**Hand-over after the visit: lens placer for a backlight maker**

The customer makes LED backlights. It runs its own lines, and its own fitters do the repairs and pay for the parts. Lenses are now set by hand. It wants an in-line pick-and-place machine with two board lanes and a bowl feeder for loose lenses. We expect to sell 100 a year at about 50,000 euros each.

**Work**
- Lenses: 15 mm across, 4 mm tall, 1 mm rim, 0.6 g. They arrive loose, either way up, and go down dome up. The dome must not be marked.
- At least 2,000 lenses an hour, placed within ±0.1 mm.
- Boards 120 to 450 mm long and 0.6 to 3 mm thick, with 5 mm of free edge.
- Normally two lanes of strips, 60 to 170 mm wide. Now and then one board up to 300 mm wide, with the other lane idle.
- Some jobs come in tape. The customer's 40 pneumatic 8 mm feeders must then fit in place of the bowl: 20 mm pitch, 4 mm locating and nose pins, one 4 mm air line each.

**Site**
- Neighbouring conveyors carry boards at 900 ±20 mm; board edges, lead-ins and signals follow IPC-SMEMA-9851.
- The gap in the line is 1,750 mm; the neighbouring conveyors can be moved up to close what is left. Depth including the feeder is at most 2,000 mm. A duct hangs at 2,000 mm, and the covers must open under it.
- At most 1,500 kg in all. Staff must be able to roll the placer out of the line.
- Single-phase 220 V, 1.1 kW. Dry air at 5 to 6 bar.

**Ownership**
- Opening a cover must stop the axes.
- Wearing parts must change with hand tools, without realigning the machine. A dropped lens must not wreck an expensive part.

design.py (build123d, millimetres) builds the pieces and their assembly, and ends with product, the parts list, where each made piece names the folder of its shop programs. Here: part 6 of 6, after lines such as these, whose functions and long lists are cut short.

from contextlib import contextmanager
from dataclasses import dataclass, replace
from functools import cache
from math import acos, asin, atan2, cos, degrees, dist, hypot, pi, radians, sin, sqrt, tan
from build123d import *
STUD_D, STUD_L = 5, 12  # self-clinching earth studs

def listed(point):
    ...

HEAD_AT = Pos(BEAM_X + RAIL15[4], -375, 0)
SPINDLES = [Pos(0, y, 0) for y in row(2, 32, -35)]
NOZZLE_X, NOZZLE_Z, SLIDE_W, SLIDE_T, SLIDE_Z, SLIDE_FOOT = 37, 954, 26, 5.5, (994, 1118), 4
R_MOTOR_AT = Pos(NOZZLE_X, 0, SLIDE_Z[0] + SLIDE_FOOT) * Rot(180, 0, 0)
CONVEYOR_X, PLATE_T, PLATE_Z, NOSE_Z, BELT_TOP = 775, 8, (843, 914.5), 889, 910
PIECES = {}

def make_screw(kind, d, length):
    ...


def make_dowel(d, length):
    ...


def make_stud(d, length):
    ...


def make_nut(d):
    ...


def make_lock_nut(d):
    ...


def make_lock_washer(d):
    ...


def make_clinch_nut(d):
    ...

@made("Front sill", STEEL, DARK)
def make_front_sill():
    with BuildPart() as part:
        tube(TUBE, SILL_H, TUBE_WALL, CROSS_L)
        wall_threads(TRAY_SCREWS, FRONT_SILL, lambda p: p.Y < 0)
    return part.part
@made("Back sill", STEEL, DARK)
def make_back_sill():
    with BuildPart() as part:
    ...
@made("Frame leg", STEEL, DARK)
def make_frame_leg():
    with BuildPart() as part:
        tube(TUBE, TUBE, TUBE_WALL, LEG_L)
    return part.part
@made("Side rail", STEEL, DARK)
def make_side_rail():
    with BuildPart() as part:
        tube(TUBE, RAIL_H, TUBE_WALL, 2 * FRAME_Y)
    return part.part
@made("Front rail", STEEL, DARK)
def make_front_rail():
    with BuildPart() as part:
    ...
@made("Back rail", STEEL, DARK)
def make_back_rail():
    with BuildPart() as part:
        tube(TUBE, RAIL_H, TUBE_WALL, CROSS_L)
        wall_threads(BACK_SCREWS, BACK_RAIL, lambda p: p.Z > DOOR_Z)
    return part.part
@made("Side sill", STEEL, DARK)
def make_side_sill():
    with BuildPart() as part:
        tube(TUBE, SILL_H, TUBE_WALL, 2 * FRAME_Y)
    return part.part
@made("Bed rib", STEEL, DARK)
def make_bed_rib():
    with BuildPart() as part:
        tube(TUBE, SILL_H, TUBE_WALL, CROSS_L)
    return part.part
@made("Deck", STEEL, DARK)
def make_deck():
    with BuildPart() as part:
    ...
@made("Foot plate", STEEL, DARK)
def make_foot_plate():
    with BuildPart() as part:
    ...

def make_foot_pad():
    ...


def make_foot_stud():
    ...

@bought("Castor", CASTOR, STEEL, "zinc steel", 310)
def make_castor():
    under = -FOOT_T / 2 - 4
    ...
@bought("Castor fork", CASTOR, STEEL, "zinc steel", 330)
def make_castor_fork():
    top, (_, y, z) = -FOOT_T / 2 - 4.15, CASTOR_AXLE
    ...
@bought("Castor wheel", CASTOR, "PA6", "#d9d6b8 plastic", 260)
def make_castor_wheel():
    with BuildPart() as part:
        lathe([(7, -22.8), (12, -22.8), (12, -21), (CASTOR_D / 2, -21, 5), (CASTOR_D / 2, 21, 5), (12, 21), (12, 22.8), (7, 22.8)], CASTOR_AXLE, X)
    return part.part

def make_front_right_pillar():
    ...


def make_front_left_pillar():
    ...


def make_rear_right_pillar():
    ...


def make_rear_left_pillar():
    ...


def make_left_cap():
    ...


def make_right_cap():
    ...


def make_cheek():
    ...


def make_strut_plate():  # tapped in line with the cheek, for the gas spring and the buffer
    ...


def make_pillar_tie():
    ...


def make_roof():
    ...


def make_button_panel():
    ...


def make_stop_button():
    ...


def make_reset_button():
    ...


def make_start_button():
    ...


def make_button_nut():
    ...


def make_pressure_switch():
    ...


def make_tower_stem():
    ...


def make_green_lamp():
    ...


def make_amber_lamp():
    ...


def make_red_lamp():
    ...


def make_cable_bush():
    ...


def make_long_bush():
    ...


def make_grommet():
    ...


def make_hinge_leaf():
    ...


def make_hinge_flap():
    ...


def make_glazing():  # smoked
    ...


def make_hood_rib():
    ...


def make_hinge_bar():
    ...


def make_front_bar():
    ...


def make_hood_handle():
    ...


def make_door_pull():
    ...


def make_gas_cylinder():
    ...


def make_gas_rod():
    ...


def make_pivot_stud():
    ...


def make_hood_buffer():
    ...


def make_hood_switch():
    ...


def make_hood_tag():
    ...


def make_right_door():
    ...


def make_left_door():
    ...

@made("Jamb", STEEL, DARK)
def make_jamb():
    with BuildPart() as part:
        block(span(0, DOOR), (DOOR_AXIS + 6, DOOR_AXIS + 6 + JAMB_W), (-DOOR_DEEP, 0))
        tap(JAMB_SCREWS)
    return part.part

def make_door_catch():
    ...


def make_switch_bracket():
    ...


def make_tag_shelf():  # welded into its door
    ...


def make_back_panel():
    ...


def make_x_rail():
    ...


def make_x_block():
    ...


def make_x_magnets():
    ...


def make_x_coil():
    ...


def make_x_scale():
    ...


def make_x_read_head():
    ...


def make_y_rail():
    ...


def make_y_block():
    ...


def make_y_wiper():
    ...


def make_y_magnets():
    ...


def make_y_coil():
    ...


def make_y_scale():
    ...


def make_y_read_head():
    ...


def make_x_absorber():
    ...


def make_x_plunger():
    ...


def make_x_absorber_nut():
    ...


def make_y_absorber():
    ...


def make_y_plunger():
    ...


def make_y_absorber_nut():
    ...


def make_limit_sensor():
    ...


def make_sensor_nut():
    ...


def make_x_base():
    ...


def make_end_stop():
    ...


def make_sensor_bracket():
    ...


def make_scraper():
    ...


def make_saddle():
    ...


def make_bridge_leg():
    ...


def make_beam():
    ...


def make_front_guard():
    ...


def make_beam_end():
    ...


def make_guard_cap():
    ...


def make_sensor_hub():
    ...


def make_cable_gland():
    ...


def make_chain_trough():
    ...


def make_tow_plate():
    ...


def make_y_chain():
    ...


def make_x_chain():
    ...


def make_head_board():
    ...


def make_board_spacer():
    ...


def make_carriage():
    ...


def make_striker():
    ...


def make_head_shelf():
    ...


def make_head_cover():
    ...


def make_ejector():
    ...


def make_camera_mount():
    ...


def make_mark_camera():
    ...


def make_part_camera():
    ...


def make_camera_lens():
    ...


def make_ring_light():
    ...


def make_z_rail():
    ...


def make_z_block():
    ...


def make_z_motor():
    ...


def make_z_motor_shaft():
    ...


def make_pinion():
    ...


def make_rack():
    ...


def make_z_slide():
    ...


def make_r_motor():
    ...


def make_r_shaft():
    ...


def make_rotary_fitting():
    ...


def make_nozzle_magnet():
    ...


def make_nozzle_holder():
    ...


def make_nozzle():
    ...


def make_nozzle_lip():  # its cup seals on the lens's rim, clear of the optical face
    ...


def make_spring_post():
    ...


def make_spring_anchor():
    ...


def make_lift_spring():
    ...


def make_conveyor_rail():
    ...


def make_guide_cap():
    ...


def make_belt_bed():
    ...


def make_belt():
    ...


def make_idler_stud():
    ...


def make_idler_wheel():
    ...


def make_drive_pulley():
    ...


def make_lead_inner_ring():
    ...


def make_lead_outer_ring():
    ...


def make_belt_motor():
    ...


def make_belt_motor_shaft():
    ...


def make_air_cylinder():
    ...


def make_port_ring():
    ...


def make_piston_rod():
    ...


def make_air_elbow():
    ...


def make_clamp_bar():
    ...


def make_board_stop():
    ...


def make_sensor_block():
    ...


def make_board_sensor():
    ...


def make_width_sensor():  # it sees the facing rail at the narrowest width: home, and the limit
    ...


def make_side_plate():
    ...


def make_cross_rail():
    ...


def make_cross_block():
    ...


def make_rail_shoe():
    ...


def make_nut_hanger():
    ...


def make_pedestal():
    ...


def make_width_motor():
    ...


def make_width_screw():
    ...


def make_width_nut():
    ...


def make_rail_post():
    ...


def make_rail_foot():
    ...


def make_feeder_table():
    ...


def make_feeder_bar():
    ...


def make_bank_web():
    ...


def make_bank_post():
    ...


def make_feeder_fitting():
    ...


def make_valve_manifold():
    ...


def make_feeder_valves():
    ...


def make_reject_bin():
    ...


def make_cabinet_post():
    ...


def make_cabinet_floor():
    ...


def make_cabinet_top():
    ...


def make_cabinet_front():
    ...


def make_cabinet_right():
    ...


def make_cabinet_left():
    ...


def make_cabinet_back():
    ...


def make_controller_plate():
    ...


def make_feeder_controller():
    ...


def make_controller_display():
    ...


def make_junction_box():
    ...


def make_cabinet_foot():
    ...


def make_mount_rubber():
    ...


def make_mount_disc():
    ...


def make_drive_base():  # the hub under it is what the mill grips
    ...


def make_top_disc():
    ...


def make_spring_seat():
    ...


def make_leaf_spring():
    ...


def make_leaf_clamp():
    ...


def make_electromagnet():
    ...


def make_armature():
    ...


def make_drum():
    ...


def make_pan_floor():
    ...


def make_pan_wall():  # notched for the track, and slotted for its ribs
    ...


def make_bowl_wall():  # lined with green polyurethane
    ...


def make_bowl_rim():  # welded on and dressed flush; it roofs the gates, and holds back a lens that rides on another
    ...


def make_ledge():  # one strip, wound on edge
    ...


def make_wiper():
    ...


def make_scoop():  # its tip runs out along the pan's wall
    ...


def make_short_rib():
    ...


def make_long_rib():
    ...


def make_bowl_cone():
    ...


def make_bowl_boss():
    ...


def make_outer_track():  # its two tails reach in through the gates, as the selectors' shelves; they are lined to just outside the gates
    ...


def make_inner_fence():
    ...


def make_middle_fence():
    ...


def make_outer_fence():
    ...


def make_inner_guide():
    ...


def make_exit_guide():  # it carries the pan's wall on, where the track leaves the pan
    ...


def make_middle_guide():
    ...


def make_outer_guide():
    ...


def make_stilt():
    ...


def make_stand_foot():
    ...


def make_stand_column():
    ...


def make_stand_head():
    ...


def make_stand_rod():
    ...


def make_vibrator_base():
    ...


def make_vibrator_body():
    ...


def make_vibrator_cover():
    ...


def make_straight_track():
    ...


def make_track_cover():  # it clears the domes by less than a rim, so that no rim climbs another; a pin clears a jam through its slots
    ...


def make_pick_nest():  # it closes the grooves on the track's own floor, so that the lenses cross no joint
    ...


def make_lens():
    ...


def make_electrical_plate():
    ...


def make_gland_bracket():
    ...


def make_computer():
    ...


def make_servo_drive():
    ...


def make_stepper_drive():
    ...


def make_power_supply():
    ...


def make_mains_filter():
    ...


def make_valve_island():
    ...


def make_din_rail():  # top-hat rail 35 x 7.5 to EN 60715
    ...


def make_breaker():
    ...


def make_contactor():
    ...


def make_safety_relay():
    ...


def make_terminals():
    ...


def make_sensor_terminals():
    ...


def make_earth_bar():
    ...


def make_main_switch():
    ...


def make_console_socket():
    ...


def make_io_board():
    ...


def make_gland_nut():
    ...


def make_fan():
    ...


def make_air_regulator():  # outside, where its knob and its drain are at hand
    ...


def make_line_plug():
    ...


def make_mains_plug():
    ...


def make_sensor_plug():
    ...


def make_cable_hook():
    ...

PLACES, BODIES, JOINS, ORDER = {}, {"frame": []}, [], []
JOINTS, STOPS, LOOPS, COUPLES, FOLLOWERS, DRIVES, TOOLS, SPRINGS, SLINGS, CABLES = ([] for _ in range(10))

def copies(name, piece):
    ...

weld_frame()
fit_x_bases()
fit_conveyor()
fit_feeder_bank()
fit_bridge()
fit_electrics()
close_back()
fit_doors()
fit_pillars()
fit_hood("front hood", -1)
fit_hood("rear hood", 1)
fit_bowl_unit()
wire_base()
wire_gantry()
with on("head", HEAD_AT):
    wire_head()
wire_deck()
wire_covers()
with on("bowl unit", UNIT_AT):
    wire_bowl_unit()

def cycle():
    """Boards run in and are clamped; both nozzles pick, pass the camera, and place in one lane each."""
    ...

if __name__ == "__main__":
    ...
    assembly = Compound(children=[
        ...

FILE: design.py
        *copies("Foot pad", make_foot_pad()),  # Foot pad
        *copies("Foot stud", make_foot_stud()),  # Foot stud
        *copies("X base", make_x_base()),  # X base
        *copies("Side plate", make_side_plate()),  # Side plate
        *copies("Cross rail", make_cross_rail()),  # Cross rail
        *copies("Cross block", make_cross_block()),  # Cross block
        *copies("Width motor", make_width_motor()),  # Width motor
        *copies("Width screw", make_width_screw()),  # Width screw
        *copies("Pedestal", make_pedestal()),  # Pedestal
        *copies("Width nut", make_width_nut()),  # Width nut
        *copies("Nut hanger", make_nut_hanger()),  # Nut hanger
        *copies("Lead outer ring", make_lead_outer_ring()),  # Lead outer ring
        *copies("Lead inner ring", make_lead_inner_ring()),  # Lead inner ring
        *copies("Rail shoe", make_rail_shoe()),  # Rail shoe
        *copies("Conveyor rail", make_conveyor_rail()),  # Conveyor rail
        *copies("Idler stud", make_idler_stud()),  # Idler stud
        *copies("Idler wheel", make_idler_wheel()),  # Idler wheel
        *copies("Belt bed", make_belt_bed()),  # Belt bed
        *copies("Port ring", make_port_ring()),  # Port ring
        *copies("Air cylinder", make_air_cylinder()),  # Air cylinder
        *copies("Piston rod", make_piston_rod()),  # Piston rod
        *copies("Air elbow", make_air_elbow()),  # Air elbow
        *copies("Clamp bar", make_clamp_bar()),  # Clamp bar
        *copies("Guide cap", make_guide_cap()),  # Guide cap
        *copies("Belt motor", make_belt_motor()),  # Belt motor
        *copies("Belt motor shaft", make_belt_motor_shaft()),  # Belt motor shaft
        *copies("Drive pulley", make_drive_pulley()),  # Drive pulley
        *copies("Belt", make_belt()),  # Belt
        *copies("Board stop", make_board_stop()),  # Board stop
        *copies("Board sensor", make_board_sensor()),  # Board sensor
        *copies("Sensor block", make_sensor_block()),  # Sensor block
        *copies("Width sensor", make_width_sensor()),  # Width sensor
        *copies("Rail foot", make_rail_foot()),  # Rail foot
        *copies("Rail post", make_rail_post()),  # Rail post
        *copies("Bank post", make_bank_post()),  # Bank post
        *copies("Bank web", make_bank_web()),  # Bank web
        *copies("Valve manifold", make_valve_manifold()),  # Valve manifold
        *copies("Feeder valves", make_feeder_valves()),  # Feeder valves
        *copies("Part camera", make_part_camera()),  # Part camera
        *copies("Camera lens", make_camera_lens()),  # Camera lens
        *copies("Ring light", make_ring_light()),  # Ring light
        *copies("Camera mount", make_camera_mount()),  # Camera mount
        *copies("Reject bin", make_reject_bin()),  # Reject bin
        *copies("Pick nest", make_pick_nest()),  # Pick nest
        *copies("Lens", make_lens()),  # Lens
        *copies("Feeder table", make_feeder_table()),  # Feeder table
        *copies("Feeder bar", make_feeder_bar()),  # Feeder bar
        *copies("Feeder fitting", make_feeder_fitting()),  # Feeder fitting
        *copies("X rail", make_x_rail()),  # X rail
        *copies("X block", make_x_block()),  # X block
        *copies("X magnets", make_x_magnets()),  # X magnets
        *copies("X scale", make_x_scale()),  # X scale
        *copies("End stop", make_end_stop()),  # End stop
        *copies("X absorber", make_x_absorber()),  # X absorber
        *copies("X plunger", make_x_plunger()),  # X plunger
        *copies("X absorber nut", make_x_absorber_nut()),  # X absorber nut
        *copies("Sensor bracket", make_sensor_bracket()),  # Sensor bracket
        *copies("Scraper", make_scraper()),  # Scraper
        *copies("Y absorber", make_y_absorber()),  # Y absorber
        *copies("Y plunger", make_y_plunger()),  # Y plunger
        *copies("Y absorber nut", make_y_absorber_nut()),  # Y absorber nut
        *copies("Striker", make_striker()),  # Striker
        *copies("Saddle", make_saddle()),  # Saddle
        *copies("X coil", make_x_coil()),  # X coil
        *copies("X read head", make_x_read_head()),  # X read head
        *copies("Bridge leg", make_bridge_leg()),  # Bridge leg
        *copies("Limit sensor", make_limit_sensor()),  # Limit sensor
        *copies("Sensor nut", make_sensor_nut()),  # Sensor nut
        *copies("X chain", make_x_chain()),  # X chain
        *copies("Tow plate", make_tow_plate()),  # Tow plate
        *copies("Long bush", make_long_bush()),  # Long bush
        *copies("Chain trough", make_chain_trough()),  # Chain trough
        *copies("Beam", make_beam()),  # Beam
        *copies("Y rail", make_y_rail()),  # Y rail
        *copies("Y block", make_y_block()),  # Y block
        *copies("Y wiper", make_y_wiper()),  # Y wiper
        *copies("Y magnets", make_y_magnets()),  # Y magnets
        *copies("Y scale", make_y_scale()),  # Y scale
        *copies("Front guard", make_front_guard()),  # Front guard
        *copies("Beam end", make_beam_end()),  # Beam end
        *copies("Sensor hub", make_sensor_hub()),  # Sensor hub
        *copies("Cable gland", make_cable_gland()),  # Cable gland
        *copies("Guard cap", make_guard_cap()),  # Guard cap
        *copies("Carriage", make_carriage()),  # Carriage
        *copies("Y coil", make_y_coil()),  # Y coil
        *copies("Y read head", make_y_read_head()),  # Y read head
        *copies("Z rail", make_z_rail()),  # Z rail
        *copies("Z block", make_z_block()),  # Z block
        *copies("Z motor", make_z_motor()),  # Z motor
        *copies("Z motor shaft", make_z_motor_shaft()),  # Z motor shaft
        *copies("Pinion", make_pinion()),  # Pinion
        *copies("Z slide", make_z_slide()),  # Z slide
        *copies("Rack", make_rack()),  # Rack
        *copies("Spring post", make_spring_post()),  # Spring post
        *copies("R motor", make_r_motor()),  # R motor
        *copies("R shaft", make_r_shaft()),  # R shaft
        *copies("Rotary fitting", make_rotary_fitting()),  # Rotary fitting
        *copies("Nozzle holder", make_nozzle_holder()),  # Nozzle holder
        *copies("Nozzle magnet", make_nozzle_magnet()),  # Nozzle magnet
        *copies("Nozzle", make_nozzle()),  # Nozzle
        *copies("Nozzle lip", make_nozzle_lip()),  # Nozzle lip
        *copies("Mark camera", make_mark_camera()),  # Mark camera
        *copies("Board spacer", make_board_spacer()),  # Board spacer
        *copies("Head board", make_head_board()),  # Head board
        *copies("Head shelf", make_head_shelf()),  # Head shelf
        *copies("Ejector", make_ejector()),  # Ejector
        *copies("Spring anchor", make_spring_anchor()),  # Spring anchor
        *copies("Lift spring", make_lift_spring()),  # Lift spring
        *copies("Head cover", make_head_cover()),  # Head cover
        *copies("Y chain", make_y_chain()),  # Y chain
        *copies("Electrical plate", make_electrical_plate()),  # Electrical plate
        *copies("Gland bracket", make_gland_bracket()),  # Gland bracket
        *copies("Gland nut", make_gland_nut()),  # Gland nut
        *copies("Computer", make_computer()),  # Computer
        *copies("Servo drive", make_servo_drive()),  # Servo drive
        *copies("Stepper drive", make_stepper_drive()),  # Stepper drive
        *copies("Power supply", make_power_supply()),  # Power supply
        *copies("Mains filter", make_mains_filter()),  # Mains filter
        *copies("Valve island", make_valve_island()),  # Valve island
        *copies("DIN rail", make_din_rail()),  # DIN rail
        *copies("Breaker", make_breaker()),  # Breaker
        *copies("Contactor", make_contactor()),  # Contactor
        *copies("Safety relay", make_safety_relay()),  # Safety relay
        *copies("Terminals", make_terminals()),  # Terminals
        *copies("Sensor terminals", make_sensor_terminals()),  # Sensor terminals
        *copies("Earth bar", make_earth_bar()),  # Earth bar
        *copies("Main switch", make_main_switch()),  # Main switch
        *copies("Console socket", make_console_socket()),  # Console socket
        *copies("IO board", make_io_board()),  # IO board
        *copies("Back panel", make_back_panel()),  # Back panel
        *copies("Fan", make_fan()),  # Fan
        *copies("Air regulator", make_air_regulator()),  # Air regulator
        *copies("Switch bracket", make_switch_bracket()),  # Switch bracket
        *copies("Tag shelf", make_tag_shelf()),  # Tag shelf
        *copies("Door catch", make_door_catch()),  # Door catch
        *copies("Left door", make_left_door()),  # Left door
        *copies("Door pull", make_door_pull()),  # Door pull
        *copies("Hinge leaf", make_hinge_leaf()),  # Hinge leaf
        *copies("Hinge flap", make_hinge_flap()),  # Hinge flap
        *copies("Right door", make_right_door()),  # Right door
        *copies("Front right pillar", make_front_right_pillar()),  # Front right pillar
        *copies("Right cap", make_right_cap()),  # Right cap
        *copies("Cheek", make_cheek()),  # Cheek
        *copies("Strut plate", make_strut_plate()),  # Strut plate
        *copies("Pillar tie", make_pillar_tie()),  # Pillar tie
        *copies("Hood buffer", make_hood_buffer()),  # Hood buffer
        *copies("Hood switch", make_hood_switch()),  # Hood switch
        *copies("Front left pillar", make_front_left_pillar()),  # Front left pillar
        *copies("Left cap", make_left_cap()),  # Left cap
        *copies("Button panel", make_button_panel()),  # Button panel
        *copies("Stop button", make_stop_button()),  # Stop button
        *copies("Button nut", make_button_nut()),  # Button nut
        *copies("Reset button", make_reset_button()),  # Reset button
        *copies("Start button", make_start_button()),  # Start button
        *copies("Pressure switch", make_pressure_switch()),  # Pressure switch
        *copies("Rear right pillar", make_rear_right_pillar()),  # Rear right pillar
        *copies("Rear left pillar", make_rear_left_pillar()),  # Rear left pillar
        *copies("Roof", make_roof()),  # Roof
        *copies("Cable bush", make_cable_bush()),  # Cable bush
        *copies("Tower stem", make_tower_stem()),  # Tower stem
        *copies("Green lamp", make_green_lamp()),  # Green lamp
        *copies("Amber lamp", make_amber_lamp()),  # Amber lamp
        *copies("Red lamp", make_red_lamp()),  # Red lamp
        *copies("Hinge bar", make_hinge_bar()),  # Hinge bar
        *copies("Hood rib", make_hood_rib()),  # Hood rib
        *copies("Front bar", make_front_bar()),  # Front bar
        *copies("Glazing", make_glazing()),  # Glazing
        *copies("Hood tag", make_hood_tag()),  # Hood tag
        *copies("Hood handle", make_hood_handle()),  # Hood handle
        *copies("Gas cylinder", make_gas_cylinder()),  # Gas cylinder
        *copies("Gas rod", make_gas_rod()),  # Gas rod
        *copies("Pivot stud", make_pivot_stud()),  # Pivot stud
        *copies("Cabinet floor", make_cabinet_floor()),  # Cabinet floor
        *copies("Cabinet post", make_cabinet_post()),  # Cabinet post
        *copies("Cabinet top", make_cabinet_top()),  # Cabinet top
        *copies("Grommet", make_grommet()),  # Grommet
        *copies("Cabinet foot", make_cabinet_foot()),  # Cabinet foot
        *copies("Stand foot", make_stand_foot()),  # Stand foot
        *copies("Stand column", make_stand_column()),  # Stand column
        *copies("Stand head", make_stand_head()),  # Stand head
        *copies("Vibrator base", make_vibrator_base()),  # Vibrator base
        *copies("Vibrator body", make_vibrator_body()),  # Vibrator body
        *copies("Vibrator cover", make_vibrator_cover()),  # Vibrator cover

        *copies("Stand rod", make_stand_rod()),  # Stand rod
        *copies("Straight track", make_straight_track()),  # Straight track
        *copies("Track cover", make_track_cover()),  # Track cover
        *copies("Drive base", make_drive_base()),  # Drive base
        *copies("Mount rubber", make_mount_rubber()),  # Mount rubber
        *copies("Mount disc", make_mount_disc()),  # Mount disc
        *copies("Electromagnet", make_electromagnet()),  # Electromagnet
        *copies("Spring seat", make_spring_seat()),  # Spring seat
        *copies("Top disc", make_top_disc()),  # Top disc
        *copies("Armature", make_armature()),  # Armature
        *copies("Leaf spring", make_leaf_spring()),  # Leaf spring
        *copies("Leaf clamp", make_leaf_clamp()),  # Leaf clamp
        *copies("Drum", make_drum()),  # Drum
        *copies("Pan floor", make_pan_floor()),  # Pan floor
        *copies("Bowl boss", make_bowl_boss()),  # Bowl boss
        *copies("Bowl cone", make_bowl_cone()),  # Bowl cone
        *copies("Bowl wall", make_bowl_wall()),  # Bowl wall
        *copies("Bowl rim", make_bowl_rim()),  # Bowl rim
        *copies("Wiper", make_wiper()),  # Wiper
        *copies("Scoop", make_scoop()),  # Scoop
        *copies("Short rib", make_short_rib()),  # Short rib
        *copies("Long rib", make_long_rib()),  # Long rib
        *copies("Inner fence", make_inner_fence()),  # Inner fence
        *copies("Middle fence", make_middle_fence()),  # Middle fence
        *copies("Outer fence", make_outer_fence()),  # Outer fence
        *copies("Ledge", make_ledge()),  # Ledge
        *copies("Stilt", make_stilt()),  # Stilt
        *copies("Pan wall", make_pan_wall()),  # Pan wall
        *copies("Outer track", make_outer_track()),  # Outer track
        *copies("Inner guide", make_inner_guide()),  # Inner guide
        *copies("Middle guide", make_middle_guide()),  # Middle guide
        *copies("Outer guide", make_outer_guide()),  # Outer guide
        *copies("Exit guide", make_exit_guide()),  # Exit guide
        *copies("Cabinet front", make_cabinet_front()),  # Cabinet front
        *copies("Controller plate", make_controller_plate()),  # Controller plate
        *copies("Feeder controller", make_feeder_controller()),  # Feeder controller
        *copies("Controller display", make_controller_display()),  # Controller display
        *copies("Cabinet right", make_cabinet_right()),  # Cabinet right
        *copies("Junction box", make_junction_box()),  # Junction box
        *copies("Cabinet back", make_cabinet_back()),  # Cabinet back
        *copies("Cabinet left", make_cabinet_left()),  # Cabinet left
        *copies("Mains plug", make_mains_plug()),  # Mains plug
        *copies("Cable hook", make_cable_hook()),  # Cable hook
        *copies("Line plug", make_line_plug()),  # Line plug
        *copies("Sensor plug", make_sensor_plug()),  # Sensor plug
        *copies("Button screw M3x6", make_screw("Button", 3, 6)),  # Button screw M3x6
        *copies("Button screw M3x8", make_screw("Button", 3, 8)),  # Button screw M3x8
        *copies("Button screw M3x12", make_screw("Button", 3, 12)),  # Button screw M3x12
        *copies("Button screw M4x5", make_screw("Button", 4, 5)),  # Button screw M4x5
        *copies("Button screw M4x6", make_screw("Button", 4, 6)),  # Button screw M4x6
        *copies("Button screw M4x8", make_screw("Button", 4, 8)),  # Button screw M4x8
        *copies("Button screw M4x10", make_screw("Button", 4, 10)),  # Button screw M4x10
        *copies("Button screw M4x12", make_screw("Button", 4, 12)),  # Button screw M4x12
        *copies("Button screw M4x16", make_screw("Button", 4, 16)),  # Button screw M4x16
        *copies("Button screw M5x10", make_screw("Button", 5, 10)),  # Button screw M5x10
        *copies("Button screw M5x12", make_screw("Button", 5, 12)),  # Button screw M5x12
        *copies("Button screw M5x16", make_screw("Button", 5, 16)),  # Button screw M5x16
        *copies("Button screw M6x10", make_screw("Button", 6, 10)),  # Button screw M6x10
        *copies("Button screw M8x30", make_screw("Button", 8, 30)),  # Button screw M8x30
        *copies("Cap screw M2x6", make_screw("Cap", 2, 6)),  # Cap screw M2x6
        *copies("Cap screw M2.5x10", make_screw("Cap", 2.5, 10)),  # Cap screw M2.5x10
        *copies("Cap screw M3x8", make_screw("Cap", 3, 8)),  # Cap screw M3x8
        *copies("Cap screw M3x10", make_screw("Cap", 3, 10)),  # Cap screw M3x10
        *copies("Cap screw M3x12", make_screw("Cap", 3, 12)),  # Cap screw M3x12
        *copies("Cap screw M3x16", make_screw("Cap", 3, 16)),  # Cap screw M3x16
        *copies("Cap screw M3x20", make_screw("Cap", 3, 20)),  # Cap screw M3x20
        *copies("Cap screw M3x25", make_screw("Cap", 3, 25)),  # Cap screw M3x25
        *copies("Cap screw M3x35", make_screw("Cap", 3, 35)),  # Cap screw M3x35
        *copies("Cap screw M3x50", make_screw("Cap", 3, 50)),  # Cap screw M3x50
        *copies("Cap screw M4x6", make_screw("Cap", 4, 6)),  # Cap screw M4x6
        *copies("Cap screw M4x10", make_screw("Cap", 4, 10)),  # Cap screw M4x10
        *copies("Cap screw M4x12", make_screw("Cap", 4, 12)),  # Cap screw M4x12
        *copies("Cap screw M4x16", make_screw("Cap", 4, 16)),  # Cap screw M4x16
        *copies("Cap screw M4x25", make_screw("Cap", 4, 25)),  # Cap screw M4x25
        *copies("Cap screw M5x14", make_screw("Cap", 5, 14)),  # Cap screw M5x14
        *copies("Cap screw M5x20", make_screw("Cap", 5, 20)),  # Cap screw M5x20
        *copies("Cap screw M5x25", make_screw("Cap", 5, 25)),  # Cap screw M5x25
        *copies("Cap screw M5x45", make_screw("Cap", 5, 45)),  # Cap screw M5x45
        *copies("Cap screw M6x12", make_screw("Cap", 6, 12)),  # Cap screw M6x12
        *copies("Cap screw M6x16", make_screw("Cap", 6, 16)),  # Cap screw M6x16
        *copies("Cap screw M6x18", make_screw("Cap", 6, 18)),  # Cap screw M6x18
        *copies("Cap screw M6x22", make_screw("Cap", 6, 22)),  # Cap screw M6x22
        *copies("Cap screw M6x30", make_screw("Cap", 6, 30)),  # Cap screw M6x30
        *copies("Cap screw M6x35", make_screw("Cap", 6, 35)),  # Cap screw M6x35
        *copies("Cap screw M6x45", make_screw("Cap", 6, 45)),  # Cap screw M6x45
        *copies("Cap screw M8x16", make_screw("Cap", 8, 16)),  # Cap screw M8x16
        *copies("Cap screw M8x20", make_screw("Cap", 8, 20)),  # Cap screw M8x20
        *copies("Cap screw M8x25", make_screw("Cap", 8, 25)),  # Cap screw M8x25
        *copies("Cap screw M8x30", make_screw("Cap", 8, 30)),  # Cap screw M8x30
        *copies("Cap screw M10x50", make_screw("Cap", 10, 50)),  # Cap screw M10x50
        *copies("Cap screw M12x60", make_screw("Cap", 12, 60)),  # Cap screw M12x60
        *copies("Flush screw M3x10", make_screw("Flush", 3, 10)),  # Flush screw M3x10
        *copies("Nut M5", make_nut(5)),  # Nut M5
        *copies("Nut M8", make_nut(8)),  # Nut M8
        *copies("Nut M12", make_nut(12)),  # Nut M12
        *copies("Nut M24", make_nut(24)),  # Nut M24
        *copies("Clinch nut M4", make_clinch_nut(4)),  # Clinch nut M4
        *copies("Clinch nut M5", make_clinch_nut(5)),  # Clinch nut M5
        *copies("Dowel pin 5x24", make_dowel(5, 24)),  # Dowel pin 5x24
        *copies("Dowel pin 6x10", make_dowel(6, 10)),  # Dowel pin 6x10
        *copies("Dowel pin 6x20", make_dowel(6, 20)),  # Dowel pin 6x20
        *copies("Dowel pin 8x20", make_dowel(8, 20)),  # Dowel pin 8x20
        *copies("Dowel pin 10x20", make_dowel(10, 20)),  # Dowel pin 10x20
        *copies("Dowel pin 10x40", make_dowel(10, 40)),  # Dowel pin 10x40
        *copies("Lock nut M8", make_lock_nut(8)),  # Lock nut M8
        *copies("Lock washer M4", make_lock_washer(4)),  # Lock washer M4
        *copies("Lock washer M5", make_lock_washer(5)),  # Lock washer M5
        *copies("Lock washer M6", make_lock_washer(6)),  # Lock washer M6
        *copies("Lock washer M8", make_lock_washer(8)),  # Lock washer M8
        *copies("Lock washer M10", make_lock_washer(10)),  # Lock washer M10
        *copies("Earth stud", make_stud(STUD_D, STUD_L)),  # Earth stud
        *copies("Set screw M3x4", make_screw("Set", 3, 4)),  # Set screw M3x4
        *copies("Set screw M3x6", make_screw("Set", 3, 6)),  # Set screw M3x6
    ])

    product = {
        "name": "Dual-lane LED lens placer with bowl feeder", "yearly": 100,

        "pieces": {name: PIECES[name] for name in PLACES}, "bodies": BODIES, "joins": JOINS, "joints": JOINTS, "stops": STOPS, "loops": LOOPS, "couples": COUPLES,
        "followers": FOLLOWERS, "drives": DRIVES, "tools": TOOLS, "springs": SPRINGS, "slings": SLINGS, "order": ORDER, "show": cycle(),
        # Supply rails
        #   220 V, 5 A: plug, cord, gland, main switch, breaker C10, filter, fused terminals; they feed the computer and both power supplies.
        #   Earth: the bar on the electrical plate, and one lead from each of its ways to both doors, back panel, roof, the saddles and the head.
        #   220 V switched, 4 A: two poles of each of the two contactors, in series, to the three servo drives.
        #   24 V control, 10 A: power supply 1 to the terminals; from there to the logic of all five drives, IO board, head board, safety relay and fan.
        #   24 V motors, 10 A: power supply 2 through the contactors' third poles to both stepper drives.
        #   5 V: from the drives' logic to the read heads and Z encoders, which so keep count through a stop; from the computer to the cameras.
        #   Air, 5 to 6.5 bar: regulator to the valve island, the five manifolds, the two ejectors and the pressure switch.
        #   Bowl unit, 220 V, 1 A: its own plug and cord, junction box, two fused controllers; one drives the electromagnet, one the linear vibrator.
        #   Earth leads go from its junction box to the frame, the three plain panels, the controller plate and the drive base; the vibrator's lead has an earth core.
        # Drivers and inputs
        #   Front and rear X coil with their thermal switches: servo drives 1 and 2, 6.5 mm cables in the X carrier; peak 7.5 A.
        #   Y coil: servo drive 3, 6.5 mm cable in both carriers; peak 5.7 A. The drives brake, and short the coils when power fails; springs lift the nozzles.
        #   Read heads: each its own servo drive, 4 mm cables. Both Y limit sensors: the sensor hub, and its cable to the sensor terminals.
        #   Z and R motors, Z encoders: stepper drive 1, by way of the terminals, 8 mm trunk to the head board, 3 mm leads. Z homes on its upper stop.
        #   The trunk also carries the unswitched 24 V for the ejectors and the ring light, so that a lens stays on its nozzle through a stop.
        #   Ejector valves, upper ring light, both vacuum switches: the head board, five cores of the trunk, the terminals, and one cable to the IO board's head plug.
        #   Width motors, and the two belt motors of each lane in series: stepper drive 2, 5 mm leads through the deck; the width sensors go to its home inputs.
        #   Cameras and the console socket: the computer's ports, 4 and 6 mm cables. Screen and keyboard plug into that socket.
        #   Limit and board sensors, start button, pressure switch: each its own sensor terminal, and from there one cable to each input plug of the IO board.
        #   Line handshake, valve island, tower light, lower ring light: the IO board. Feeder valves: one bus lead from it, looped from node to node. Fan: the terminals.
        #   Both stop buttons, hood and door switches, reset button: the safety relay's two channels, 4 mm cables in the pillars and under the front rail. Its prompt contacts call the servo drives'
        #   quick stop; 0.3 s later it opens their safe torque off and drops both contactors, whose mirror contacts it checks before a reset.
        "cables": CABLES,
        "tolerances": {"together": [["Saddle", "Bridge leg"]]},
        "spec": {"size": [2 * CONVEYOR_X, None, None], "volts": 220, "watts": 1100,
                 "grams": 1300000,
                 "flows": [{"of": "air", "bar": 0.8, "bore": 2, **{end: listed((HEAD_AT * spindle * Pos(NOZZLE_X, 0, z)).position) for end, z in (("in", NOZZLE_Z + 1), ("out", R_MOTOR_AT.position.Z + 56))}} for spindle in SPINDLES]},
    }
